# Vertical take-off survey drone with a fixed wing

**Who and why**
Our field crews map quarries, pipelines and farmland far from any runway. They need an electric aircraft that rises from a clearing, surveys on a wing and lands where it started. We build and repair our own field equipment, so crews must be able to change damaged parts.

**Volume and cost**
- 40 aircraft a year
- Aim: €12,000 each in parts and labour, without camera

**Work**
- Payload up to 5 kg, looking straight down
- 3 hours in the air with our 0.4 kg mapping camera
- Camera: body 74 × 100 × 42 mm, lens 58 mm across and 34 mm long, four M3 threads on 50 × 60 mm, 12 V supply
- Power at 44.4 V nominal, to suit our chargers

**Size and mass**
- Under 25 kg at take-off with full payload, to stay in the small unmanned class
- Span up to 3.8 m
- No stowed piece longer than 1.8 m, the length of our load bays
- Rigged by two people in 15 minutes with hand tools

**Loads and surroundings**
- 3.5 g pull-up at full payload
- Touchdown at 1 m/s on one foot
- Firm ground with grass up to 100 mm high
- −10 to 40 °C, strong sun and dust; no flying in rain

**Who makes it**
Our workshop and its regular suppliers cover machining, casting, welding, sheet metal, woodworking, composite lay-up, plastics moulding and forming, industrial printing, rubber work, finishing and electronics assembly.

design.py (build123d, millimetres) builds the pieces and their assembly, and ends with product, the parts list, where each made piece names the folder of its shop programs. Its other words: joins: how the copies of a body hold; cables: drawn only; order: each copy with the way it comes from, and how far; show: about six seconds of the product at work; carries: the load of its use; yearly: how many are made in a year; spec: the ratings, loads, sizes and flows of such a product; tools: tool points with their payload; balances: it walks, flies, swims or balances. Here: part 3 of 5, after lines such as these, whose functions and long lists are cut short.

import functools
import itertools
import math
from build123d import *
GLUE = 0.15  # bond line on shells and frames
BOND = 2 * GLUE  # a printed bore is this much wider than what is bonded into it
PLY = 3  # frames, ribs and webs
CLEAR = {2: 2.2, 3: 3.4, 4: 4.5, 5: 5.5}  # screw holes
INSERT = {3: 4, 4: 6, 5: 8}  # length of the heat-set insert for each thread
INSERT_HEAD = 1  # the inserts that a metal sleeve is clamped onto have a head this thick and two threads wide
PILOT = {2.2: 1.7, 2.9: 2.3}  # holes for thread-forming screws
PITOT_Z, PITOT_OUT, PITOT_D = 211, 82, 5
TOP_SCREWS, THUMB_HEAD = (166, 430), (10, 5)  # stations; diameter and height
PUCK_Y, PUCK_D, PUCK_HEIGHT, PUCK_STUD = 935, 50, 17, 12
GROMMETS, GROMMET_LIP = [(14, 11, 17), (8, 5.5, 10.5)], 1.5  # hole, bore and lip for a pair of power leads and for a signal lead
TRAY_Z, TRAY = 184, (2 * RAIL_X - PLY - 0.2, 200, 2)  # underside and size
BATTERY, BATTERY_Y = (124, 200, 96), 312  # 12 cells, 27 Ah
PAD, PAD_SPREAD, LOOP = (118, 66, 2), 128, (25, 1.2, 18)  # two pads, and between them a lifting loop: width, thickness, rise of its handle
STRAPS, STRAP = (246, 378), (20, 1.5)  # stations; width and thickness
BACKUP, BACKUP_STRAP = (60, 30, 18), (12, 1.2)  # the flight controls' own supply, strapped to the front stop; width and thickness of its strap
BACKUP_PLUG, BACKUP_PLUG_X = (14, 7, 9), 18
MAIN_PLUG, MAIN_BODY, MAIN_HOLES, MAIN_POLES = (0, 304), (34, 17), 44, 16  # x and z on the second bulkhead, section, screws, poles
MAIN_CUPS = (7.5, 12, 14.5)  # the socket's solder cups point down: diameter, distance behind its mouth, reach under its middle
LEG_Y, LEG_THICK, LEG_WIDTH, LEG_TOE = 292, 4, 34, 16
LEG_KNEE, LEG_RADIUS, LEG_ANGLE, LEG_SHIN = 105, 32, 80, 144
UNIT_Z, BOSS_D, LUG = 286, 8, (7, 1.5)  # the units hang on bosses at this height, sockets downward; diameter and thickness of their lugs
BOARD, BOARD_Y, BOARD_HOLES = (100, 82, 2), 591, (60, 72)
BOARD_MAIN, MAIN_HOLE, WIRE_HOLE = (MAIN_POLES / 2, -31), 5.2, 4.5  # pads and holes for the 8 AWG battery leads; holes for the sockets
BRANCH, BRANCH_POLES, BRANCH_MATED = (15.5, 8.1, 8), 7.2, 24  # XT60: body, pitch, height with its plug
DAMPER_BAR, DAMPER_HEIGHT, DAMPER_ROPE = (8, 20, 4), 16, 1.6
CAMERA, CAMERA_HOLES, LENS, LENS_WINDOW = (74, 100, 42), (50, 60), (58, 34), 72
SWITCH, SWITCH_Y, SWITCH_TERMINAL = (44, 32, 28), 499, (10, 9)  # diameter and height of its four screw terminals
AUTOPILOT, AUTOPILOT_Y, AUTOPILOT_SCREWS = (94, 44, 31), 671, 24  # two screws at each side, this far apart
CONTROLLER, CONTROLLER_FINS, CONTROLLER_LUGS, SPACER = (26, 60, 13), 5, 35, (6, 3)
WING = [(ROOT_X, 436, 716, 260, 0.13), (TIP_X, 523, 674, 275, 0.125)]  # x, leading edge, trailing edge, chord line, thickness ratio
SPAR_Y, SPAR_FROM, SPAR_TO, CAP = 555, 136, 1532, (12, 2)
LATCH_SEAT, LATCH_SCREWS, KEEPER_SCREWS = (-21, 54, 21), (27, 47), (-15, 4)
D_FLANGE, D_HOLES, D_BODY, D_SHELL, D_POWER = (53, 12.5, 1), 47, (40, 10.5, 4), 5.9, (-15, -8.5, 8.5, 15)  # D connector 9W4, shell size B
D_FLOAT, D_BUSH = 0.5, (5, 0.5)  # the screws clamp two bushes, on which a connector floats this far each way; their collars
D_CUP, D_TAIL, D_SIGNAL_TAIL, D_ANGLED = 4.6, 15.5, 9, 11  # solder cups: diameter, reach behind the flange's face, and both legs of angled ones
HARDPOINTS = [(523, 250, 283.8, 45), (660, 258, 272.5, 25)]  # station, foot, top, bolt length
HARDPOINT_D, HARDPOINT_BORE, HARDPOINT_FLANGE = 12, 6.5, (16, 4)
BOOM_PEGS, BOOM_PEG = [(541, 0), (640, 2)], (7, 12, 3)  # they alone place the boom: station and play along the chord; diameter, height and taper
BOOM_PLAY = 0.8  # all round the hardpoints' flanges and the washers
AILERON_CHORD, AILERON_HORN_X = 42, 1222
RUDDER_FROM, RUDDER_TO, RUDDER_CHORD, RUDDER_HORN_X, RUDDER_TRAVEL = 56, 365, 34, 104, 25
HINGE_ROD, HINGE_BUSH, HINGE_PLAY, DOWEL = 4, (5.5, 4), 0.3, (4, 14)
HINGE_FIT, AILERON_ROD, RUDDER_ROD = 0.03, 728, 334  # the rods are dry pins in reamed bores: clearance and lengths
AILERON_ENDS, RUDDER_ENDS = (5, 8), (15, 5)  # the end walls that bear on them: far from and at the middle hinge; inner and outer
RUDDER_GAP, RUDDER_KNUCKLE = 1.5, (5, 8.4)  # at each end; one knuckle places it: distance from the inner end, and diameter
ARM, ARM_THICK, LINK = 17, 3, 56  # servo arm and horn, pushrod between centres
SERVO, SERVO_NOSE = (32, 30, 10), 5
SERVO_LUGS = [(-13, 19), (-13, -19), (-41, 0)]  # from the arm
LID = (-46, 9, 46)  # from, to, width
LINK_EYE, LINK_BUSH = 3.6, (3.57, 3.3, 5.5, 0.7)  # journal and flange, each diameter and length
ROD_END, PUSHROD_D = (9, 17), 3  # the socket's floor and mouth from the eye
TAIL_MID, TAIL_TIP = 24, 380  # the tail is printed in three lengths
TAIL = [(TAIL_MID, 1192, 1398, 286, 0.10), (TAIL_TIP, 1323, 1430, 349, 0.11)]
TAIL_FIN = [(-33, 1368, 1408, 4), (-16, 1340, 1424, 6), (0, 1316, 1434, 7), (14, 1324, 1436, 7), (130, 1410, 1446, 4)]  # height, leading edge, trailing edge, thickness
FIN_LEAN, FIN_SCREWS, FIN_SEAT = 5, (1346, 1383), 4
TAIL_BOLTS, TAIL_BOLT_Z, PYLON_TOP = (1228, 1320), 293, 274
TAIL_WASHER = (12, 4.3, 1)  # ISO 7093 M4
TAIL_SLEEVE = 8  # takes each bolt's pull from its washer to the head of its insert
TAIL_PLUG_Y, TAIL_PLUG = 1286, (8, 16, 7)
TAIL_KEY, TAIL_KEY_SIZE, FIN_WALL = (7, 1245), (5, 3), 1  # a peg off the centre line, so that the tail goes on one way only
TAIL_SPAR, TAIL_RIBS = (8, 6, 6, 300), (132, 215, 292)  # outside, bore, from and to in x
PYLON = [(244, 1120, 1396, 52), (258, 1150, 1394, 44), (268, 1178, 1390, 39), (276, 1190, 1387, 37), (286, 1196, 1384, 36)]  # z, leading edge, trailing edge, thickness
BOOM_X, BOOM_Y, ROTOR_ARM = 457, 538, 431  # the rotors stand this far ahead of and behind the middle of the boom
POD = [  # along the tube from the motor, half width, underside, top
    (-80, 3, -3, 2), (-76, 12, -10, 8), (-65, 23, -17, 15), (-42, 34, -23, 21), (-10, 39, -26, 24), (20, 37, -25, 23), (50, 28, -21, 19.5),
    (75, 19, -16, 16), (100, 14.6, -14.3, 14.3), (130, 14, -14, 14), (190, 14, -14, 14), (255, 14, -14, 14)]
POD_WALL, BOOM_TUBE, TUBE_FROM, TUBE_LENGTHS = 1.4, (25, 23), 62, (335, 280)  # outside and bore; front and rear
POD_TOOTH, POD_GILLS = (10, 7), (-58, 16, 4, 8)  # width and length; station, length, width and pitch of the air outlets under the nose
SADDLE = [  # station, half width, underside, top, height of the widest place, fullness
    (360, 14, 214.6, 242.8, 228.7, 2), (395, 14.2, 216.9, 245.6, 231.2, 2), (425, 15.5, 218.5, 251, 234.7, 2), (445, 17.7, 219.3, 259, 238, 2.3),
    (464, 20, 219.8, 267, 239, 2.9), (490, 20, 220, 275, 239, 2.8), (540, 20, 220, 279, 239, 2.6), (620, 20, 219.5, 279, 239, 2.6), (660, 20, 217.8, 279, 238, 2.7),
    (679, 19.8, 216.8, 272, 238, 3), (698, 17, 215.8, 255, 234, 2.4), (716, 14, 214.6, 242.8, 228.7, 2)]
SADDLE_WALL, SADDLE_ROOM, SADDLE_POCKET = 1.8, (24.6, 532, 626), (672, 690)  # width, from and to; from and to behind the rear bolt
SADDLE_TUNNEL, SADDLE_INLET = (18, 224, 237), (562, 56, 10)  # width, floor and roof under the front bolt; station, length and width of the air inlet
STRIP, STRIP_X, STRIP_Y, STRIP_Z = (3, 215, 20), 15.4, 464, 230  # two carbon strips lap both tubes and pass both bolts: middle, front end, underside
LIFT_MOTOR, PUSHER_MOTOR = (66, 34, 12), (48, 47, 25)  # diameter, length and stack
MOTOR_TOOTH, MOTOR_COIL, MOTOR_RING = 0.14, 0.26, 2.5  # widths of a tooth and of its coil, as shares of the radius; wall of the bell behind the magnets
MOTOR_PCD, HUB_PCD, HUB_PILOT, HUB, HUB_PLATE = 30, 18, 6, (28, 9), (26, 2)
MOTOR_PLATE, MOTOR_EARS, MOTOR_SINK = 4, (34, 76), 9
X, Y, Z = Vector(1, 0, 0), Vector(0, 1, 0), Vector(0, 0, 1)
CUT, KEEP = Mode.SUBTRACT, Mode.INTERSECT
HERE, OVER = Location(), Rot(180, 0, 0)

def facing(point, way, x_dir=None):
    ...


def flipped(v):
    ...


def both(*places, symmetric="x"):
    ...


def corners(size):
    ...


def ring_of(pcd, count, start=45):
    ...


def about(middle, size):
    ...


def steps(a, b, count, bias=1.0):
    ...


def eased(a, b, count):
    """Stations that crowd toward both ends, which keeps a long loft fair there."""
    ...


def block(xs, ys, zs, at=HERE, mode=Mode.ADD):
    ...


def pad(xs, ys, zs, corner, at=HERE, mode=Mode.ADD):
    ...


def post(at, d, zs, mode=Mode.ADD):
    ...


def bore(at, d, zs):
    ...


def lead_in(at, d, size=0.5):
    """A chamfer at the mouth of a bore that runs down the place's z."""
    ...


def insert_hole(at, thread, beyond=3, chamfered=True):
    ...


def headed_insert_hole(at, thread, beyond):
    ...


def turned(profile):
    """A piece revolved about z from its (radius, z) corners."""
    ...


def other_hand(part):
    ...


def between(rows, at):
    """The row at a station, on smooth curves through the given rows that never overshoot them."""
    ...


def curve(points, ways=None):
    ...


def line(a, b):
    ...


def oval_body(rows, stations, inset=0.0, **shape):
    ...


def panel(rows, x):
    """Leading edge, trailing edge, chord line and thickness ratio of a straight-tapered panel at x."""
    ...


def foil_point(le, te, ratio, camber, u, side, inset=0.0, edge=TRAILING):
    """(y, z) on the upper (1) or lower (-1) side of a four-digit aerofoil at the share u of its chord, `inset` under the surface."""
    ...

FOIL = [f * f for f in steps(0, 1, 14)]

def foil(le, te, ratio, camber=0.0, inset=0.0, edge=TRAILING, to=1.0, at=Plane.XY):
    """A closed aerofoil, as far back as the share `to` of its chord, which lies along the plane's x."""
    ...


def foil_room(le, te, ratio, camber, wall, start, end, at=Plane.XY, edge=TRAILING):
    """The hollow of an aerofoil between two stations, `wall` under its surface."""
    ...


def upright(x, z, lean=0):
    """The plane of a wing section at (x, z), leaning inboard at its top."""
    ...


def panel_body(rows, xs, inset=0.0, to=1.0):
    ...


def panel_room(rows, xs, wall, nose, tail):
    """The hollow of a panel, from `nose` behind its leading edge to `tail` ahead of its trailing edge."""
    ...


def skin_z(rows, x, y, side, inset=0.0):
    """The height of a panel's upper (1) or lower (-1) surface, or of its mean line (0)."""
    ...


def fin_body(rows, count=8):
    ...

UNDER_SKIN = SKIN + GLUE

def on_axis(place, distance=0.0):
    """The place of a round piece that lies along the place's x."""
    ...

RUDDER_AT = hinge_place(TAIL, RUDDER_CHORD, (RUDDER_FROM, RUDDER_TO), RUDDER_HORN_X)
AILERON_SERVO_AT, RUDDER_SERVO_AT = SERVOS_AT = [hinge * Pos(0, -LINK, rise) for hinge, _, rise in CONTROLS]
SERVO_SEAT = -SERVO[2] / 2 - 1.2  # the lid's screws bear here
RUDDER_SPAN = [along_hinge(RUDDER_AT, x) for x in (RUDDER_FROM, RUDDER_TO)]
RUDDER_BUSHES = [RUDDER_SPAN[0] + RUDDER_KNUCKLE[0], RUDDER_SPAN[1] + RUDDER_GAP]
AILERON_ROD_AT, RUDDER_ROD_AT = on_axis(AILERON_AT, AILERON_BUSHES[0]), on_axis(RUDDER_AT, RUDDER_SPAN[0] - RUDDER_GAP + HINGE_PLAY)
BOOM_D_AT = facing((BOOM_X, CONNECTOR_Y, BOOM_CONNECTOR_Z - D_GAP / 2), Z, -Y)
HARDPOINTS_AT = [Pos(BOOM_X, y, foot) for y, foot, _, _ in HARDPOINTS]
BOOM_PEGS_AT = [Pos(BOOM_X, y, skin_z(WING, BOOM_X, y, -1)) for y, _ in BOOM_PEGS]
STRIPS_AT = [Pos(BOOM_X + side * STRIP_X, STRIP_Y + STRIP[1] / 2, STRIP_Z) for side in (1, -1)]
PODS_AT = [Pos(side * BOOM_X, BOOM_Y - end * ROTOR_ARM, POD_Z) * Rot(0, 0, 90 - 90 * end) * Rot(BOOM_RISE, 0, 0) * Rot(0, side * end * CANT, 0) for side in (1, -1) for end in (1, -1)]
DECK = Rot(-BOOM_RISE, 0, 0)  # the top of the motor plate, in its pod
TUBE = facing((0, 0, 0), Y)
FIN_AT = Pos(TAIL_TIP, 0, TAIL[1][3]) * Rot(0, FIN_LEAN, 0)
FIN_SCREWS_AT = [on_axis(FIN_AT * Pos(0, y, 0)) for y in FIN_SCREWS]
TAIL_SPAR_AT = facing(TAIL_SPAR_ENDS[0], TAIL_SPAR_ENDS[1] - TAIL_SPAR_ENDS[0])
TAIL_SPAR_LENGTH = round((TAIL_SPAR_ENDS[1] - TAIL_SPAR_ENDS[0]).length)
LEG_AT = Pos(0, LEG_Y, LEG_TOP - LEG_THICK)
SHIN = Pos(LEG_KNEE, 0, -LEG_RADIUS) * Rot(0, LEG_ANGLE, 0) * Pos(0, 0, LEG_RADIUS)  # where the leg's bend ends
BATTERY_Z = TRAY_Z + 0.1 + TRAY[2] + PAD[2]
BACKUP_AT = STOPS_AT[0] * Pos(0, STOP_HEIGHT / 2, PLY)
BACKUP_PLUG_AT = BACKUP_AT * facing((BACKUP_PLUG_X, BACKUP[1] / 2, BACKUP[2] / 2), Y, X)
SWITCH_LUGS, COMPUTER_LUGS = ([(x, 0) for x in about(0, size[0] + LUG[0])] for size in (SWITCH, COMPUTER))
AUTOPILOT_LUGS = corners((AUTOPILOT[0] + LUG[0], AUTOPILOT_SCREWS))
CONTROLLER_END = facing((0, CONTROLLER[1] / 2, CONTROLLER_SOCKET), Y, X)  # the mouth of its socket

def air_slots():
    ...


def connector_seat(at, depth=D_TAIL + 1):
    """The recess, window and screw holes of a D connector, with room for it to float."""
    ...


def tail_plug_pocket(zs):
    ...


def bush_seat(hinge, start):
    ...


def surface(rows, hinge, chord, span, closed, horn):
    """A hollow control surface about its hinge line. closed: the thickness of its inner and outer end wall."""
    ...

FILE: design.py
@functools.cache
def make_left_ruddervator():
    with BuildPart() as p:
        add(surface(TAIL, RUDDER_AT, RUDDER_CHORD, RUDDER_SPAN, RUDDER_ENDS, True))
        block((RUDDER_BUSHES[0] - HINGE_PLAY, RUDDER_BUSHES[0] + HINGE_BUSH[1] + HINGE_PLAY), (-10, RUDDER_KNUCKLE[1] / 2 + 0.8), (-10, 10), mode=CUT)
    return p.part


def make_right_ruddervator():
    return other_hand(make_left_ruddervator())


def servo_posts(at, mode=Mode.ADD):
    for x, y in SERVO_LUGS:
        post(at * Pos(x, y, 0), 6.5, (2 - SERVO[2] / 2, 15), mode)


def servo_pilots(at):
    for x, y in SERVO_LUGS:
        bore(at * Pos(x, y, 0), PILOT[2.2], (-SERVO[2], SERVO[2] / 2 - 0.5))


@functools.cache
def make_left_servo_frame():
    at = AILERON_SERVO_AT
    with BuildPart() as p:
        pad((LID[0], 0), about(0, LID[2]), (SERVO[2] / 2 + 0.3, 15), 4, at)
        pad((-34, -19), (-13, 13), (0, 16), 3, at, CUT)
        servo_posts(at)
        add(panel_body(WING, about(AILERON_HORN_X, 140), UNDER_SKIN, 0.9), mode=KEEP)
        servo_pilots(at)
    return p.part


def make_right_servo_frame():
    return other_hand(make_left_servo_frame())


def servo_lid(rows, at):
    """Flush with the lower surface; its three screws also hold the servo."""
    with BuildPart() as p:
        pad(LID[:2], about(0, LID[2]), (-20, -SERVO[2] / 2), 4, at)
        add(panel_body(rows, about(at.position.X, 140)), mode=KEEP)
        pad((-SERVO_NOSE + 1.5, 6), (-15, 15), (-20, 0), 2, at, CUT)
        for x, y in SERVO_LUGS:
            post(at * Pos(x, y, 0), 6.5, (SERVO_SEAT, -SERVO[2] / 2))
            bore(at * Pos(x, y, 0), 2.5, (-20, 0))
            bore(at * Pos(x, y, 0), 4.8, (-20, SERVO_SEAT))
    return p.part


@functools.cache
def make_left_wing_lid():
    return servo_lid(WING, AILERON_SERVO_AT)


def make_right_wing_lid():
    return other_hand(make_left_wing_lid())


@functools.cache
def make_left_tail_lid():
    return servo_lid(TAIL, RUDDER_SERVO_AT)


def make_right_tail_lid():
    return other_hand(make_left_tail_lid())


def link_bush_profile():
    d, length, flange, thick = LINK_BUSH
    return [(CLEAR[2] / 2, 0), (flange / 2, 0), (flange / 2, thick), (d / 2, thick), (d / 2, thick + length), (CLEAR[2] / 2, thick + length)]


def make_link_bush():
    return turned(link_bush_profile())


# ================================================================ tail
def tail_pegs():
    """A second dowel clocks each stabiliser on its spar."""
    return facing((TAIL_MID, 1350, TAIL[0][3]), Plane(TAIL_SPAR_AT).z_dir)


def make_tail_centre():
    le, te, z, ratio = panel(TAIL, TAIL_MID)
    with BuildPart() as room:
        extrude(Face(foil_room(le, te, ratio, 0, 1.4, le + 6, te - 56, upright(2.5 - TAIL_MID, z))), 2 * TAIL_MID - 5, dir=X)
        for y in TAIL_BOLTS:
            bore(Pos(0, y, z), TAIL_WASHER[0] + 4, (-20, 20))
        for at in both(TAIL_SPAR_AT):
            bore(at, TAIL_SPAR[0] + 4, (-8, 40))
    with BuildPart() as p:
        add(fin_body(PYLON, 5))
        block((-40, 40), (1100, 1400), (200, PYLON_TOP), mode=CUT)
        extrude(Face(foil(le, te, ratio, at=upright(-TAIL_MID, z))), 2 * TAIL_MID, dir=X)
        add(room.part, mode=CUT)
        for y in TAIL_BOLTS:
            bore(Pos(0, y, 0), TAIL_SLEEVE + BOND, (260, 300))
            lead_in(Pos(0, y, PYLON_TOP) * OVER, TAIL_SLEEVE + BOND)
            bore(Pos(0, y, 0), TAIL_WASHER[0] + 0.6, (TAIL_BOLT_Z, 300))
        for at in both(TAIL_SPAR_AT):
            bore(at, TAIL_SPAR[0] + BOND, (-0.2, 40))
        for at in both(tail_pegs()):
            bore(at, DOWEL[0] + BOND, (-DOWEL[1] / 2 - 0.5, 3))
        bore(on_axis(Pos(0, TAIL_PLUG_Y, z)), 10, about(0, 60))
        tail_plug_pocket((-1, TAIL_PLUG[2]))
        bore(Pos(*TAIL_KEY, PYLON_TOP), TAIL_KEY_SIZE[0] + 0.6, (-1, TAIL_KEY_SIZE[1] + 3))
    return p.part


def tail_sleeve_profile():
    r, length = TAIL_SLEEVE / 2, TAIL_BOLT_Z - PYLON_TOP
    return [(CLEAR[4] / 2, 0), (r, 0), (r, length - 0.3), (r - 0.3, length), (CLEAR[4] / 2, length)]


def make_tail_sleeve():
    return turned(tail_sleeve_profile())


@functools.cache
def make_left_stabiliser():
    root, servo, x0 = TAIL_MID + 0.1, RUDDER_SERVO_AT, TAIL_MID + 2.5
    cove, knuckle = (RUDDER_SPAN[0] - RUDDER_GAP, RUDDER_SPAN[1] + RUDDER_GAP), (RUDDER_BUSHES[0], RUDDER_BUSHES[0] + HINGE_BUSH[1])
    with BuildPart() as room:
        for a, b in zip((x0, *(x + 1.5 for x in TAIL_RIBS)), (*TAIL_RIBS, TAIL_TIP - 10)):
            add(panel_room(TAIL, (a, b), 1.4 if a == x0 else 0.9, 6, RUDDER_CHORD + 10))
        bore(TAIL_SPAR_AT, TAIL_SPAR[0] + 3, (0, 45))
        bore(tail_pegs(), 8, (-5, 10))
        servo_posts(servo, CUT)
        block((LID[0] - 2, LID[1] + 2), about(0, LID[2] + 4), (-20, -SERVO[2] / 2 + 0.5), servo, CUT)
    with BuildPart() as p:
        add(panel_body(TAIL, (root, TAIL_TIP + 1)))
        block((0, 20), (1300, 1450), (-20, 20), FIN_AT, CUT)
        add(room.part, mode=CUT)
        block(cove, (-2.5, 60), (-20, 20), RUDDER_AT, CUT)
        for stretch in ((cove[0], knuckle[0]), (knuckle[1], cove[1])):
            bore(on_axis(RUDDER_AT), 11.6, stretch)
        post(on_axis(RUDDER_AT), RUDDER_KNUCKLE[1], knuckle)
        block(knuckle, (-3, 0), about(0, RUDDER_KNUCKLE[1] - 0.4), RUDDER_AT)
        pad((LID[0] - 0.4, LID[1] + 0.4), about(0, LID[2] + 0.8), (-20, -SERVO[2] / 2 + 1), 4.4, servo, CUT)
        servo_pilots(servo)
        bore(TAIL_SPAR_AT, TAIL_SPAR[0] + BOND, (0, TAIL_SPAR_LENGTH + 2))
        bore(tail_pegs(), DOWEL[0] + BOND, (-3, 12))
        bore(on_axis(Pos(TAIL_MID, TAIL_PLUG_Y, TAIL[0][3])), 10, (-1, 5))
        for x in TAIL_RIBS:  # let the powder out
            le, te, z, _ = panel(TAIL, x)
            bore(on_axis(Pos(x, le + 0.48 * (te - le), z)), 7, (-1, 3))
        for start in RUDDER_BUSHES:
            bush_seat(RUDDER_AT, start)
        bore(on_axis(RUDDER_AT), HINGE_ROD + 0.6, (RUDDER_SPAN[1], RUDDER_SPAN[1] + 30))
        for at in FIN_SCREWS_AT:
            insert_hole(at, 3)
    return p.part


def make_right_stabiliser():
    return other_hand(make_left_stabiliser())


@functools.cache
def make_left_tip_fin():
    """Flat on its inner face, which lies on the stabiliser's tip and shuts the ruddervator's rod in."""
    def flank(height, le, te, thick, shares, inset=0.0):
        return [Vector(1 + z - inset, y, height) for y, z in (foil_point(le, te, 2 * (thick - 1) / (te - le), 0, u, 1, edge=0) for u in shares)]

    def section(row, shares=FOIL[::2], inset=0.0):
        outer = flank(*row, shares, inset)
        ends = [outer[-1], *(Vector(inset, q.Y, q.Z) for q in (outer[-1], outer[0])), outer[0]]
        return Wire([curve(outer), *(line(a, b) for a, b in zip(ends, ends[1:]))])
    rod, (low, high) = FIN_AT.inverse() * RUDDER_ROD_AT, TAIL_FIN[-2:]
    with BuildPart() as room:
        add(Solid.make_loft([section(row, steps(0.06, 0.74, 6), FIN_WALL) for row in (*TAIL_FIN[1:-1], [a + 0.8 * (b - a) for a, b in zip(low, high)])], True))
        for y in FIN_SCREWS:
            bore(on_axis(Pos(0, y, 0)), 11, (-1, 10))
        bore(rod, HINGE_ROD + 5, (0, RUDDER_ROD + 10))
    with BuildPart() as p:
        add(Solid.make_loft([section(row) for row in TAIL_FIN], True))
        add(room.part, mode=CUT)
        for y in FIN_SCREWS:
            bore(on_axis(Pos(0, y, 0)), CLEAR[3], (-1, 10))
            bore(on_axis(Pos(0, y, 0)), 7, (FIN_SEAT, 10))
        bore(on_axis(Pos(0, sum(FIN_SCREWS) / 2, 0)), 8, (-1, 2))  # lets the powder out
        bore(rod, HINGE_ROD + 1.2, (0, RUDDER_ROD + HINGE_PLAY))
    return p.part


def make_right_tip_fin():
    return other_hand(make_left_tip_fin())


# ================================================================ booms
def pod_tooth(grow=0.0):
    """A wedge under the end of a pod's sleeve, in the pod's frame."""
    (width, length), end = POD_TOOTH, POD[-1][0]
    with BuildPart() as p:
        with BuildSketch():
            Polygon((-width / 2, end - 1), (width / 2, end - 1), (width / 2, end), (0.5, end + length), (-0.5, end + length), (-width / 2, end), align=None)
            if grow:
                offset(amount=grow, kind=Kind.INTERSECTION)
        extrude(amount=20, dir=-Z)
    return p.part


def make_pod():
    """One piece for all four corners: its tooth seats in a notch of the saddle, which gives the rotor its cant."""
    with BuildPart() as tooth:
        add(pod_tooth())
        post(TUBE, 2 * POD[-1][1] - 0.1, (0, 300), KEEP)
        bore(TUBE, BOOM_TUBE[0] + BOND + 0.1, (0, 300))
    stations = steps(POD[0][0], POD[-1][0], 30, 1.45)
    with BuildPart() as room:
        add(oval_body(POD, steps(-72, 88, 12), POD_WALL))
        bore(TUBE, BOOM_TUBE[0] + 3, (TUBE_FROM - 2, 120))
        for x, y in corners(MOTOR_EARS):
            bore(DECK * Pos(x, y, 0), 8, (0, 30))
            block(sorted((x, 3 * x)), about(y, 2), (0, 30), DECK, CUT)
        block(about(0, 2), (TUBE_FROM - 2, 120), (-30, 30), mode=CUT)
    with BuildPart() as p:
        add(oval_body(POD, stations))
        add(room.part, mode=CUT)
        bore(TUBE, BOOM_TUBE[0] + BOND, (TUBE_FROM, 300))
        lead_in(TUBE * Pos(0, 0, POD[-1][0]), BOOM_TUBE[0] + BOND, 0.4)
        add(tooth.part)
        bore(TUBE, BOOM_TUBE[1] - 1, (TUBE_FROM - 4, 300))
        y, length, width, pitch = POD_GILLS
        for x in (-pitch, 0, pitch):  # the rotor draws the controller's cooling air out here
            pad(about(x, width), about(y, length), (-30, -5), width / 2 - 0.1, mode=CUT)
        bore(DECK, LIFT_MOTOR[0] + 3, (-40, -1))
        pad(about(0, MOTOR_EARS[0] + 11), about(0, MOTOR_EARS[1] + 11), (-40, -0.01), 5.5, DECK, CUT)
        for x, y in corners(MOTOR_EARS):
            insert_hole(DECK * Pos(x, y, 0) * OVER, 3)
    return p.part

@functools.cache
def make_left_saddle():
    """The middle of the boom: it holds both tubes to the two strips, lies under the wing, and lets cooling air into the tubes."""
    here, mouth, (width, front, rear) = Pos(-BOOM_X, 0, 0), POD[-1][0] + GLUE, SADDLE_ROOM
    (peg, height, taper), flange = BOOM_PEG, HARDPOINT_FLANGE[0] / 2 + BOOM_PLAY
    with BuildPart() as room:
        add(oval_body(SADDLE, steps(front, rear, 4), SADDLE_WALL))
        block(about(0, width), (front, rear), (200, HARDPOINTS[0][1] + 1), mode=KEEP)
        block(about(0, D_FLANGE[0] + 4), (-30, 30), (-8.5, 5), here * BOOM_D_AT, CUT)
        block((-30, 30), about(0, 2 * peg + 6), (-9, 0), here * BOOM_PEGS_AT[0], CUT)
    with BuildPart() as p:
        add(oval_body(SADDLE, eased(SADDLE[0][0], SADDLE[-1][0], 24)))
        add(panel_body(WING, about(BOOM_X, 80), -0.4).moved(here), mode=CUT)
        block((-30, 30), (panel(WING, BOOM_X)[0] + 8, 700), (skin_z(WING, BOOM_X, 690, 0), 300), mode=CUT)
        add(room.part, mode=CUT)
        for pod, length in zip(PODS_AT, TUBE_LENGTHS):
            at, floor = here * pod * TUBE, TUBE_FROM + length + 0.2
            bore(at, 40, (mouth - 20, mouth))
            bore(at, BOOM_TUBE[0] + BOND, (mouth - 1, floor))
            lead_in(at * Pos(0, 0, mouth) * OVER, BOOM_TUBE[0] + BOND, 0.4)
            bore(at, BOOM_TUBE[1] - 1, (mouth, floor + 6))
            add(pod_tooth(0.1).moved(here * pod), mode=CUT)
        with BuildSketch(Plane.XZ.offset(-front - 1)):
            with Locations((0, sum(SADDLE_TUNNEL[1:]) / 2)):
                RectangleRounded(SADDLE_TUNNEL[0], SADDLE_TUNNEL[2] - SADDLE_TUNNEL[1], 5)
        extrude(amount=28, mode=CUT)
        y, length, wide = SADDLE_INLET
        pad(about(0, wide), about(y, length), (210, 226), wide / 2 - 0.1, mode=CUT)
        pad(about(0, width - 2), SADDLE_POCKET, (STRIP_Z + STRIP[2], 270), 3, mode=CUT)
        for at in STRIPS_AT:
            block(about(0, STRIP[0] + BOND), about(0, STRIP[1] + 1), (-0.1, 50), here * at, CUT)
        for at in HARDPOINTS_AT:
            add(turned([(0, 0), (flange, 0), (flange + 1, 6), (0, 6)]).moved(here * at), mode=CUT)
            headed_insert_hole(here * at, 5, 2)
        for at in BOOM_PEGS_AT:  # they enter the wing before the connector does
            add(turned([(0, -2), (peg / 2, -2), (peg / 2, height - taper), (peg / 2 - taper / 2, height), (0, height)]).moved(here * at))
        connector_seat(here * BOOM_D_AT, 12)
    return p.part


def make_right_saddle():
    return other_hand(make_left_saddle())


def make_motor_plate():
    with BuildPart() as p:
        with BuildSketch():
            Circle(24)
            for x, y in corners(MOTOR_EARS):
                SlotCenterPoint((x * 0.7, y * 0.65), (x, y), 10)
            Circle(6, mode=CUT)
            with Locations(*corners(MOTOR_EARS)):
                Circle(CLEAR[3] / 2, mode=CUT)
            with GridLocations(CONTROLLER_LUGS, 0, 2, 1):  # tapped M3
                Circle(1.5, mode=CUT)
        extrude(amount=-MOTOR_PLATE)
        with Locations(*ring_of(MOTOR_PCD, 4)):
            CounterSinkHole(CLEAR[4] / 2, MOTOR_SINK / 2, counter_sink_angle=90)
    return p.part


def make_hub_plate():
    with BuildPart() as p:
        with BuildSketch():
            Circle(HUB_PLATE[0] / 2)
            Circle(HUB_PILOT / 2, mode=CUT)
            with Locations(*ring_of(HUB_PCD, 2, 90)):
                Circle(CLEAR[3] / 2, mode=CUT)
        extrude(amount=HUB_PLATE[1])
    return p.part


# ================================================================ bought parts
def screw(standard, d, length):
    """ISO 7380 button, ISO 4762 cap, ISO 10642 countersunk, ISO 4026 set screw, or a pan head that forms its own thread."""
    r, tip = d / 2, 0.12 * d
    shank = [(0, -length), (r - tip, -length), (r, tip - length)]
    if standard == "ISO7380":
        top, head = 0.55 * d, [(r, 0), (0.95 * d, 0), (0.95 * d, 0.08 * d), (0.86 * d, 0.22 * d), (0.38 * d, 0.55 * d)]
    elif standard == "ISO4762":
        top, head = d, [(r, 0), (0.95 * d, 0), (0.95 * d, 0.9 * d), (0.87 * d, d)]
    elif standard == "ISO10642":
        top, head = 0, [(r, -0.62 * d), (1.12 * d, 0)]
    elif standard == "ISO4026":
        top, head = 0, [(r, 0)]
    else:
        shank = [(0, -length), (0.1 * d, -length), (r, 0.8 * d - length)]
        top, head = 0.83 * d, [(r, 0), (0.95 * d, 0), (0.95 * d, 0.48 * d), (0.62 * d, 0.83 * d)]
    with BuildPart() as p:
        add(turned([*shank, *head, (0, top)]))
        with BuildSketch(Plane.XY.offset(top)):
            if standard == "TAPPING":
                Rectangle(1.1 * d, 0.25 * d)
                Rectangle(0.25 * d, 1.1 * d)
            else:
                RegularPolygon((0.25 if standard == "ISO4026" else 0.31) * d, 6, major_radius=False)
        extrude(amount=-0.4 * d, mode=CUT)
    return p.part


def make_thumb_screw():
    (d, height), length = THUMB_HEAD, 10
    with BuildPart() as p:
        add(turned([(0, -length), (1.5, -length), (2, 0.5 - length), (2, 0), (d / 2, 0), (d / 2, height - 0.6), (d / 2 - 0.6, height), (0, height)]))
        for at in ring_of(d, 16):  # knurl
            bore(at, 0.9, (1, height))
    return p.part


def tube(outside, inside, length):
    with BuildPart() as p:
        post(HERE, outside, (0, length))
        if inside:
            bore(HERE, inside, (0, length))
    return p.part


def heat_set_insert(thread):
    return turned([(thread / 2, 0), (thread / 2 + 0.5, 0), (thread / 2 + 0.5, -INSERT[thread]), (thread / 2, -INSERT[thread])])


def headed_insert(thread):
    r, length = thread / 2, INSERT_HEAD + INSERT[thread]
    return turned([(r, 0), (thread, 0), (thread, -INSERT_HEAD), (r + 0.5, -INSERT_HEAD), (r + 0.5, -length), (r, -length)])


def hexagon(thread, flats, height, collar=0.0):
    with BuildPart() as p:
        with BuildSketch():
            RegularPolygon(flats / 2, 6, major_radius=False)
        extrude(amount=height)
        if collar:
            post(HERE, 0.9 * flats, (height, height + collar))
        bore(HERE, thread, (0, height + collar))
    return p.part


def slab(size, corner=0.0, low=0.0):
    with BuildPart() as p:
        if corner:
            pad(about(0, size[0]), about(0, size[1]), (low, low + size[2]), corner)
        else:
            block(about(0, size[0]), about(0, size[1]), (low, low + size[2]))
    return p.part


def cased_unit(size, lugs, corner=2):
    """A unit that stands on z = 0, with a lug beside it for each screw."""
    with BuildPart() as p:
        pad(about(0, size[0]), about(0, size[1]), (0, size[2]), corner)
        for x, y in lugs:
            with BuildSketch():
                SlotCenterPoint((x - math.copysign(LUG[0] / 2, x), y), (x, y), LUG[0])
                with Locations((x, y)):
                    Circle(1.6, mode=CUT)
            extrude(amount=LUG[1])
    return p.part


def make_spar_cap():
    with BuildPart() as p:
        block((0, SPAR_TO - SPAR_FROM), about(0, CAP[0]), (-CAP[1], 0))
    return p.part


def stack_of(size):
    """Along the shaft: from and to of the stator's iron, and where each of its two bearings starts."""
    return (10.5, 10.5 + size[2]), (2, size[1] - 13)


def teeth(size, width, zs, radii, mode=Mode.ADD):
    for at in ring_of(0, 12, 0):
        block(radii, about(0, width), zs, at, mode)


def motor_stator(size):
    """Base, bearing tube and the twelve-tooth core of an outrunner."""
    # the core is a stack of insulated electrical steel 0.2 thick, drawn in one with the aluminium base
    r, (iron, bearings) = size[0] / 2, stack_of(size)
    with BuildPart() as p:
        post(HERE, size[0] - 2, (0, 6))
        post(HERE, 20, (0, bearings[1] + 5))
        with BuildSketch(Plane.XY.offset(iron[0])):
            Circle(r - 4.5)
            Circle(r - 6, mode=CUT)
            with PolarLocations(r - 5, 12, 15):
                Rectangle(6, 2, mode=CUT)
            Circle(0.5 * r)
            with PolarLocations((r - 5) / 2, 12):
                Rectangle(r - 5.4, MOTOR_TOOTH * r)
        extrude(amount=size[2])
        bore(HERE, 13, (0, size[1]))
        bore(HERE, 16, (0, bearings[0] + 5))
        bore(HERE, 16, (bearings[1], size[1]))
        for at in ring_of(MOTOR_PCD, 4):
            bore(at, 4, (0, 6))
        if r > 30:
            for at in ring_of(1.5 * r, 6, 0):  # cooling air
                bore(at, 9, (0, 6))
        else:
            extrude(air_slots(), 6, dir=Z, mode=CUT)
    return p.part


def motor_winding(size):
    r, (iron, _) = size[0] / 2, stack_of(size)
    with BuildPart() as p:
        for at in ring_of(0, 12, 0):
            pad((iron[0] - 2.5, iron[1] + 2.5), about(0, MOTOR_COIL * r), (0.5 * r + 0.1, r - 7), 0.1 * r, at * facing((0, 0, 0), X, Z))
        with BuildSketch(Plane.XY.offset(iron[0] - 3)):  # the leads that join the coils
            Circle(0.5 * r + 3)
            Circle(0.5 * r + 1, mode=CUT)
        extrude(amount=1.5)
        teeth(size, MOTOR_TOOTH * r + 0.1, (iron[0] - 0.02, iron[1] + 0.02), (0, r), CUT)
    return p.part


def motor_bell(size):
    """Bell, fourteen magnets, shaft and propeller seat."""
    # the magnets are NdFeB, and the ring behind them and the shaft are steel, drawn in one with the aluminium cap
    (d, length, _), r, (iron, bearings) = size, size[0] / 2, stack_of(size)
    with BuildPart() as p:
        add(turned([(0, 0.6), (5, 0.6), (5, bearings[0] - 0.1), (3.97, bearings[0] - 0.1), (3.97, bearings[1] + 5.1), (5, bearings[1] + 5.1), (5, length - 7), (12, length - 7),
                    (r - MOTOR_RING, length - 7.5), (r - MOTOR_RING, 7), (r, 7), (r, length - 6), (r - 2, length - 4.5), (HUB[0] / 2, length - 2), (HUB[0] / 2, length),
                    (HUB_PILOT / 2 - 0.05, length), (HUB_PILOT / 2 - 0.05, length + HUB[1] + HUB_PLATE[1]), (0, length + HUB[1] + HUB_PLATE[1])]))
        for at in ring_of(0, 14, 0):
            block((r - 4, r - MOTOR_RING + 0.1), about(0, 0.3 * r), iron, at)
        for at in ring_of(r + 11, 6, 0):
            bore(at, r - 18.5, (length - 8, length))
        for at in ring_of(HUB_PCD, 2, 90):
            bore(at, 3, (length - 7, length))
    return p.part


def propeller(diameter, pitch, widest, hand):
    """Two blades along x; with hand 1 it pulls along z when it turns anticlockwise about z."""
    rows = [(0.04, 0.36, 0.36, 0.5), (0.12, 0.5, 0.22, 0.46), (0.3, 1, 0.1, 0.34), (0.5, 0.86, 0.08, 0.36), (0.75, 0.62, 0.07, 0.38), (0.92, 0.42, 0.07, 0.36), (1, 0.16, 0.1, -0.3)]

    def section(r):
        share, ratio, ahead = between(rows, 2 * r / diameter)
        angle = min(math.atan2(pitch, 2 * math.pi * r), math.radians(22) * (r / (0.15 * diameter)) ** 1.5)
        at = Plane((r, 0, HUB[1] / 2), (0, -hand * math.cos(angle), -math.sin(angle)), -hand * X)
        return foil(-ahead * share * widest, (1 - ahead) * share * widest, ratio, 0.03, edge=0.6, at=at)
    blade = Solid.make_loft([section(r) for r in steps(8, diameter / 2, 16, 1.2)])
    with BuildPart() as p:
        post(HERE, HUB[0], (0, HUB[1]))
        add(blade)
        add(blade.rotate(Axis.Z, 180))
        bore(HERE, HUB_PILOT, (-1, HUB[1] + 1))
        for at in ring_of(HUB_PCD, 2, 90):
            bore(at, 3.2, (-1, HUB[1] + 1))
    return p.part


def make_controller():
    with BuildPart() as p:
        add(cased_unit(CONTROLLER, [(x, 0) for x in about(0, CONTROLLER_LUGS)]))
        for x in (-9, -4.5, 0, 4.5, 9):  # heat sink
            block(about(x, 3), about(0, CONTROLLER[1]), (CONTROLLER[2] - CONTROLLER_FINS, CONTROLLER[2]), mode=CUT)
        branch_body(1, (-7.7, 0), CUT, CONTROLLER_END)
    return p.part


def make_power_switch():
    """The ring lugs of the battery's leads are screwed to its two front terminals and the board's to the rear ones, all from below; walls keep them apart."""
    d, height = SWITCH_TERMINAL
    with BuildPart() as p:
        add(cased_unit(SWITCH, SWITCH_LUGS))
        for x, y in corners((MAIN_POLES, MAIN_POLES)):
            post(Pos(x, y, SWITCH[2]), d, (0, height))
        for turn in (0, 90):
            block(about(0, 2), about(0, SWITCH[1]), (SWITCH[2], SWITCH[2] + height + 2), Rot(0, 0, turn))
    return p.part


def make_servo_case():
    with BuildPart() as p:
        block((-SERVO_NOSE - SERVO[0], -SERVO_NOSE), about(0, SERVO[1]), about(0, SERVO[2]))
        fillet(p.edges().filter_by(Axis.X), 1)
        for x, y in SERVO_LUGS:
            with BuildSketch(Plane.XY.offset(-SERVO[2] / 2)):
                SlotCenterPoint((x + 3 * (not y), y * 0.85), (x, y), 6.5)
                with Locations((x, y)):
                    Circle(1.25, mode=CUT)
            extrude(amount=2)
        bore(on_axis(HERE), 6, (-SERVO_NOSE - 5, 0))
    return p.part


def make_servo_output():
    """The splined shaft with its arm."""
    with BuildPart() as p:
        with BuildSketch(Plane.YZ):
            Polygon((-3, -ARM), (3, -ARM), (4, 0), (-4, 0), align=None)
            Circle(4)
            with Locations((0, -ARM)):
                Circle(3)
                Circle(CLEAR[2] / 2, mode=CUT)
        extrude(amount=ARM_THICK, dir=-X)
        post(on_axis(HERE), 5.9, (-SERVO_NOSE - 4.9, -1))
        post(on_axis(HERE), 8, (-SERVO_NOSE + 0.1, -1))
        post(on_axis(HERE), 4.5, (0, 1.5))
    return p.part


def make_rod_end():
    with BuildPart() as p:
        post(on_axis(HERE), 6.5, about(0, 3))
        block(about(0, 3), about(0, 4), (0, ROD_END[0] - 1))
        post(HERE, 5, (ROD_END[0] - 1.5, ROD_END[1]))
        bore(on_axis(HERE), LINK_EYE, about(0, 4))
        bore(HERE, PUSHROD_D + 0.1, (ROD_END[0] - 0.1, ROD_END[1]))
    return p.part


def d_connector(male, angled=False):
    """D shell size B with four power and five signal contacts, on float bushes; the tapered shell keys it, and its chamfered nose draws the pair into line."""
    def shell(grow, zs, mode=Mode.ADD):
        with BuildSketch(Plane.XY.offset(zs[0]), mode=Mode.PRIVATE) as s:
            Trapezoid(38.6 + 2 * grow, 7.8 + 2 * grow, 80)
            fillet(s.vertices(), 1.5 + grow)
        extrude(s.sketch, zs[1] - zs[0], mode=mode)
    with BuildPart() as p:
        pad(about(0, D_FLANGE[0]), about(0, D_FLANGE[1]), (-D_FLANGE[2], 0), 1)
        block(about(0, D_BODY[0]), about(0, D_BODY[1]), (-D_FLANGE[2] - D_BODY[2], -D_FLANGE[2]))
        shell(0.6 if male else 0, (0, D_SHELL))
        if male:
            shell(0.1, (0, D_SHELL), CUT)
        else:
            chamfer(p.edges().group_by(Axis.Z)[-1], 2 * D_FLOAT)
        for x in D_POWER:
            post(Pos(x, 0, 0), 3.6 if male else 3.7, (0, 5) if male else (0.5, D_SHELL), Mode.ADD if male else CUT)
            post(Pos(x, 0, 0), D_CUP, (-D_ANGLED - D_CUP / 2 if angled else -D_TAIL, -2))
            if angled:
                post(facing((x, 0, -D_ANGLED), -Y), D_CUP - 0.4, (0, D_ANGLED))
        block((-4, 4), (-D_ANGLED if angled else -2, 2), (-D_ANGLED - 2, 2 - D_ANGLED) if angled else (-D_SIGNAL_TAIL, -2))
        if angled:
            block((-4, 4), (-2, 2), (-D_ANGLED, -2))
        for x in about(0, D_HOLES):
            post(Pos(x, 0, 0), D_BUSH[0], (0, D_BUSH[1]))
            bore(Pos(x, 0, 0), 2.4, (-2, 1))
    return p.part


def make_draw_latch():
    """Shut, with its lever past centre and its loop behind the keeper's hook."""
    with BuildPart() as p:
        pad((4, 52), (-7, 7), (0, 1), 2)
        for y in (-6.5, 6.5):
            block((6, 21), about(y, 1), (0, 5.5))
        pad((6, 41), (-7, 7), (5, 6.2), 2)
        with BuildSketch(Plane.XY.offset(2.5)):
            with Locations((5, 0)):
                RectangleRounded(26, 19.6, 3)
                RectangleRounded(22, 15.6, 1, mode=CUT)
        extrude(amount=2)
        for x in LATCH_SCREWS:
            bore(Pos(x, 0, 0), 3.1, (0, 1))
        bore(Pos(LATCH_SCREWS[0], 0, 0), 6.5, (4, 7))
    return p.part


def make_latch_keeper():
    with BuildPart() as p:
        pad((-19.5, -2), (-7.5, 7.5), (0, 1), 2)
        block((-6, -3.5), (-5, 5), (0, 6))
        block((-9, -3.5), (-5, 5), (4.6, 6))
        for side in (1, -1):
            bore(Pos(KEEPER_SCREWS[0], side * KEEPER_SCREWS[1], 0), 3.1, (0, 1))
    return p.part


def panel_button(d):
    r = d / 2
    return turned([(0, -1.4 * d), (r - 0.5, -1.4 * d), (r, 0.5 - 1.4 * d), (r, 0), (1.35 * r, 0), (1.35 * r, 1.2), (1.1 * r, 2), (0.9 * r, 2), (0.9 * r, 4), (0.7 * r, 4.6), (0, 4.8)])


def make_antenna():
    r = PUCK_D / 2
    with BuildPart() as p:
        add(turned([(0, -10), (PUCK_STUD / 2, -10), (PUCK_STUD / 2, 0), (12, 0), (12, 3), (r - 2, 5), (r, 7), (r, PUCK_HEIGHT), (0, PUCK_HEIGHT)]))
        fillet(p.edges().sort_by(Axis.Z)[-1], 6)
    return p.part


def make_pitot_probe():
    r = PITOT_D / 2
    with BuildPart() as p:
        add(turned([(1, -26), (r, -26), (r, PITOT_OUT - 4), (1.3, PITOT_OUT), (1, PITOT_OUT)]))
        for at in ring_of(PITOT_D, 4, 0):  # static ports
            bore(on_axis(at * Pos(0, 0, PITOT_OUT - 24)), 1, (-0.8, 1))
    return p.part


def make_battery():
    with BuildPart() as p:
        block(about(0, BATTERY[0]), about(0, BATTERY[1]), (0, BATTERY[2]))
        fillet(p.edges().filter_by(Axis.Y), 5)
    return p.part


def make_strap():
    low, high = TRAY_Z + 0.05 - BATTERY_Z, BATTERY[2] + 0.02
    with BuildPart() as p:
        for grow, mode in ((STRAP[1], Mode.ADD), (0, CUT)):
            with BuildSketch(Plane.XZ) as s:
                with Locations((0, (low + high) / 2)):
                    Rectangle(BATTERY[0] + 0.04 + 2 * grow, high - low + 2 * grow)
                fillet(s.vertices().group_by(Axis.Y)[-1], 5 + grow)
            extrude(amount=STRAP[0] / 2, both=True, mode=mode)
    return p.part


def make_backup_supply():
    with BuildPart() as p:
        pad(about(0, BACKUP[0]), about(0, BACKUP[1]), (0, BACKUP[2]), 2)
        block(about(0, BACKUP_PLUG[0] - 2), about(0, BACKUP_PLUG[1] - 2), (-6.2, 0), BACKUP_AT.inverse() * BACKUP_PLUG_AT, CUT)
    return p.part


def make_backup_plug():
    with BuildPart() as p:
        pad(about(0, BACKUP_PLUG[0]), about(0, BACKUP_PLUG[1]), (0, BACKUP_PLUG[2]), 1)
        block(about(0, BACKUP_PLUG[0] - 2.2), about(0, BACKUP_PLUG[1] - 2.2), (-6, 0))
    return p.part


def make_backup_strap():
    width, thick = BACKUP_STRAP
    with BuildPart() as p:
        for grow, mode in ((thick, Mode.ADD), (0.02, CUT)):
            block(about(0, BACKUP[0] + 2 * grow), about(0, width), (-PLY - grow, BACKUP[2] + grow), mode=mode)
    return p.part


def make_lifting_loop():
    """Webbing that is wound round the battery and sewn shut, with room over it for the hand."""
    width, thick, rise = LOOP
    with BuildPart() as p:
        for grow, mode in ((thick, Mode.ADD), (0.02, CUT)):
            half, top = BATTERY[0] / 2 + grow, BATTERY[2] + grow
            with BuildSketch(Plane.XZ):
                Polygon((-half, -grow), (half, -grow), (half, top - 2), (half - 22, top + rise), (22 - half, top + rise), (-half, top - 2), align=None)
            extrude(amount=width / 2, both=True, mode=mode)
    return p.part


def make_main_socket():
    """Its flange lies behind the bulkhead, and has two tapped inserts. Its leads hang down ahead of the switch."""
    (w, h), (cup, behind, reach) = MAIN_BODY, MAIN_CUPS
    with BuildPart() as p:
        pad(about(0, w), about(0, h), (-20, 0), 2)
        pad(about(0, MAIN_HOLES + 8), about(0, h + 2), (-PLY - 5, -PLY), 3)
        for x in about(0, MAIN_POLES):
            post(facing((x, 0, -behind), -Y), cup, (0, reach))
        pad(about(0, w - 3), about(0, h - 3), (-12, 1), 1.5, mode=CUT)
        for x in about(0, MAIN_HOLES):
            bore(Pos(x, 0, 0), 3, (-20, 0))
    return p.part


def make_main_plug():
    w, h = MAIN_BODY
    with BuildPart() as p:
        pad(about(0, w - 3.2), about(0, h - 3.2), (-11.8, 0), 1.5)
        pad(about(0, w), about(0, h), (0, 24), 2)
    return p.part


def branch_body(inset, zs, mode=Mode.ADD, at=HERE):
    """The bevelled end is minus, and keys the pair."""
    with BuildSketch(at * Pos(0, 0, zs[0]), mode=Mode.PRIVATE) as s:
        Rectangle(BRANCH[0] - 2 * inset, BRANCH[1] - 2 * inset)
        chamfer(s.vertices().group_by(Axis.X)[0], 2.6 - 0.6 * inset)
    extrude(s.sketch, zs[1] - zs[0], mode=mode)


def make_branch_socket():
    with BuildPart() as p:
        branch_body(0, (0, BRANCH[2]))
        branch_body(1.1, (BRANCH[2], BRANCH[2] + 7.5))
        for x in about(0, BRANCH_POLES):
            post(Pos(x, 0, 0), WIRE_HOLE - 0.2, (-BOARD[2] - 1.5, 0))
            bore(Pos(x, 0, 0), 3.6, (BRANCH[2], BRANCH_MATED))
    return p.part


def make_branch_plug():
    with BuildPart() as p:
        branch_body(0, (BRANCH[2], BRANCH_MATED))
        branch_body(1, (BRANCH[2], BRANCH[2] + 7.7), CUT)
        for x in about(0, BRANCH_POLES):
            post(Pos(x, 0, 0), 3.5, (BRANCH[2] + 1, BRANCH[2] + 8))
    return p.part


def make_controller_plug():
    """The live half, with its contacts shrouded."""
    with BuildPart() as p:
        branch_body(0, (0, BRANCH[2]))
        branch_body(1.1, (-7.5, 0))
        for x in about(0, BRANCH_POLES):
            bore(Pos(x, 0, 0), 3.6, (-7.5, 0))
    return p.part


def grommet(size):
    """For walls up to 1.5 thick."""
    with BuildPart() as p:
        post(HERE, size[0] - 0.1, (-1.5, 0.05))
        for low in (0.05, -1.5 - GROMMET_LIP):
            post(HERE, size[2], (low, low + GROMMET_LIP))
        bore(HERE, size[1], (-5, 5))
    return p.part


def make_autopilot():
    with BuildPart() as p:
        add(cased_unit((*AUTOPILOT[:2], 17), AUTOPILOT_LUGS, 3))
        pad((-19, 19), (-19, 19), (17, AUTOPILOT[2]), 3)
        for x, y in itertools.product((-33, 33), (-10, 0, 10)):  # sockets
            block(about(x, 20), about(y, 6), (15, 18))
    return p.part


def make_camera():
    with BuildPart() as p:
        pad(about(0, CAMERA[0]), about(0, CAMERA[1]), (-CAMERA[2], 0), 4)
        post(HERE, LENS[0], (-CAMERA[2] - LENS[1], -CAMERA[2]))
        bore(HERE, LENS[0] - 12, (-CAMERA[2] - LENS[1], 3 - CAMERA[2] - LENS[1]))
        for x, y in corners(CAMERA_HOLES):
            bore(Pos(x, y, 0), 3, (-7, 0))
    return p.part


def make_damper():
    """Two tapped bars, and four loops of steel rope that cannot tear off as bonded rubber can."""
    width, length, thick = DAMPER_BAR
    with BuildPart() as p:
        for y in about(0, length - 6):
            with BuildSketch(Plane.YZ.offset(width / 2 - 0.5)):
                with Locations((y, thick / 2)):
                    Circle(DAMPER_ROPE / 2)
            revolve(axis=Axis((width / 2 - 0.5, 0, DAMPER_HEIGHT / 2), -Y), revolution_arc=180)
        mirror(about=Plane.YZ)
        for low in (0, DAMPER_HEIGHT - thick):
            block(about(0, width), about(0, length), (low, low + thick))
        bore(HERE, 3, (0, DAMPER_HEIGHT))
    return p.part


def make_foot():
    with BuildPart() as p:
        pad((-12, 6), about(0, LEG_TOE + 6), (-2.5, LEG_THICK + 2.5), 3)
        block((-13, 0), about(0, LEG_TOE + 0.1), (-0.05, LEG_THICK + 0.05), mode=CUT)
        add(Solid.make_box(60, 60, 20).moved((LEG_AT * SHIN * Pos(LEG_SHIN, 0, 0)).inverse() * Pos(140, LEG_Y - 30, -20)), mode=CUT)
    return p.part


# ================================================================ cables
def cable(d, finish, *points):
    """A lead through the given corners, each bent as widely as its neighbours allow."""
    p = [Vector(q) for q in points]
    legs = [b - a for a, b in zip(p, p[1:])]
    half = [0, *(math.tan(math.radians(a.get_angle(b)) / 2) for a, b in zip(legs, legs[1:])), 0]
    room = [leg.length / max(a + b, 1e-6) for leg, a, b in zip(legs, half, half[1:])]
    through = [(p[0], legs[0])]
    for k in range(1, len(p) - 1):
        back = half[k] * min(room[k - 1], room[k], 12 * d)
        through += [(p[k] - legs[k - 1].normalized() * back, legs[k - 1]), (p[k] + legs[k].normalized() * back, legs[k])]
    through.append((p[-1], legs[-1]))
    through = [a for k, a in enumerate(through) if not k or (a[0] - through[k - 1][0]).length > 0.5]
    return {"d": d, "finish": finish, "through": [["airframe", [round(v, 2) for v in q], [round(v, 3) for v in way.normalized()]] for q, way in through]}


def lead(cores, *points, d=1.3):
    """Minus, plus and up to two signals side by side."""
    p, out = [Vector(q) for q in points], []
    for k, colour in enumerate(("black", "red", "white", "yellow")[:cores]):
        shift = Vector(math.copysign(1, p[-1].X), 1, 1) * (0.72 * d * (k - (cores - 1) / 2))
        first, last = (shift - way * shift.dot(way) for way in ((p[1] - p[0]).normalized(), (p[-1] - p[-2]).normalized()))
        out.append(cable(d, f"{colour} silicone", p[0] + first, *(q + shift for q in p[1:-1]), p[-1] + last))
    return out


def waves(a, b, swing, count):
    """The corners of a lead's slack, which lies in waves from a to b."""
    pitch = (b - a) / (count + 1)
    return [a, *(a + pitch * (k + 1 + share) + swing * (-1) ** k for k in range(count) for share in (-0.365, 0.365)), b]


def on_both_sides(*points):
    return points, [flipped(Vector(q)) for q in points]


def either_side(d, finish, *points):
    return [cable(d, finish, *way) for way in on_both_sides(*points)]


def servo_leads(*points):
    return [core for way in on_both_sides(*points) for core in lead(3, *way)]
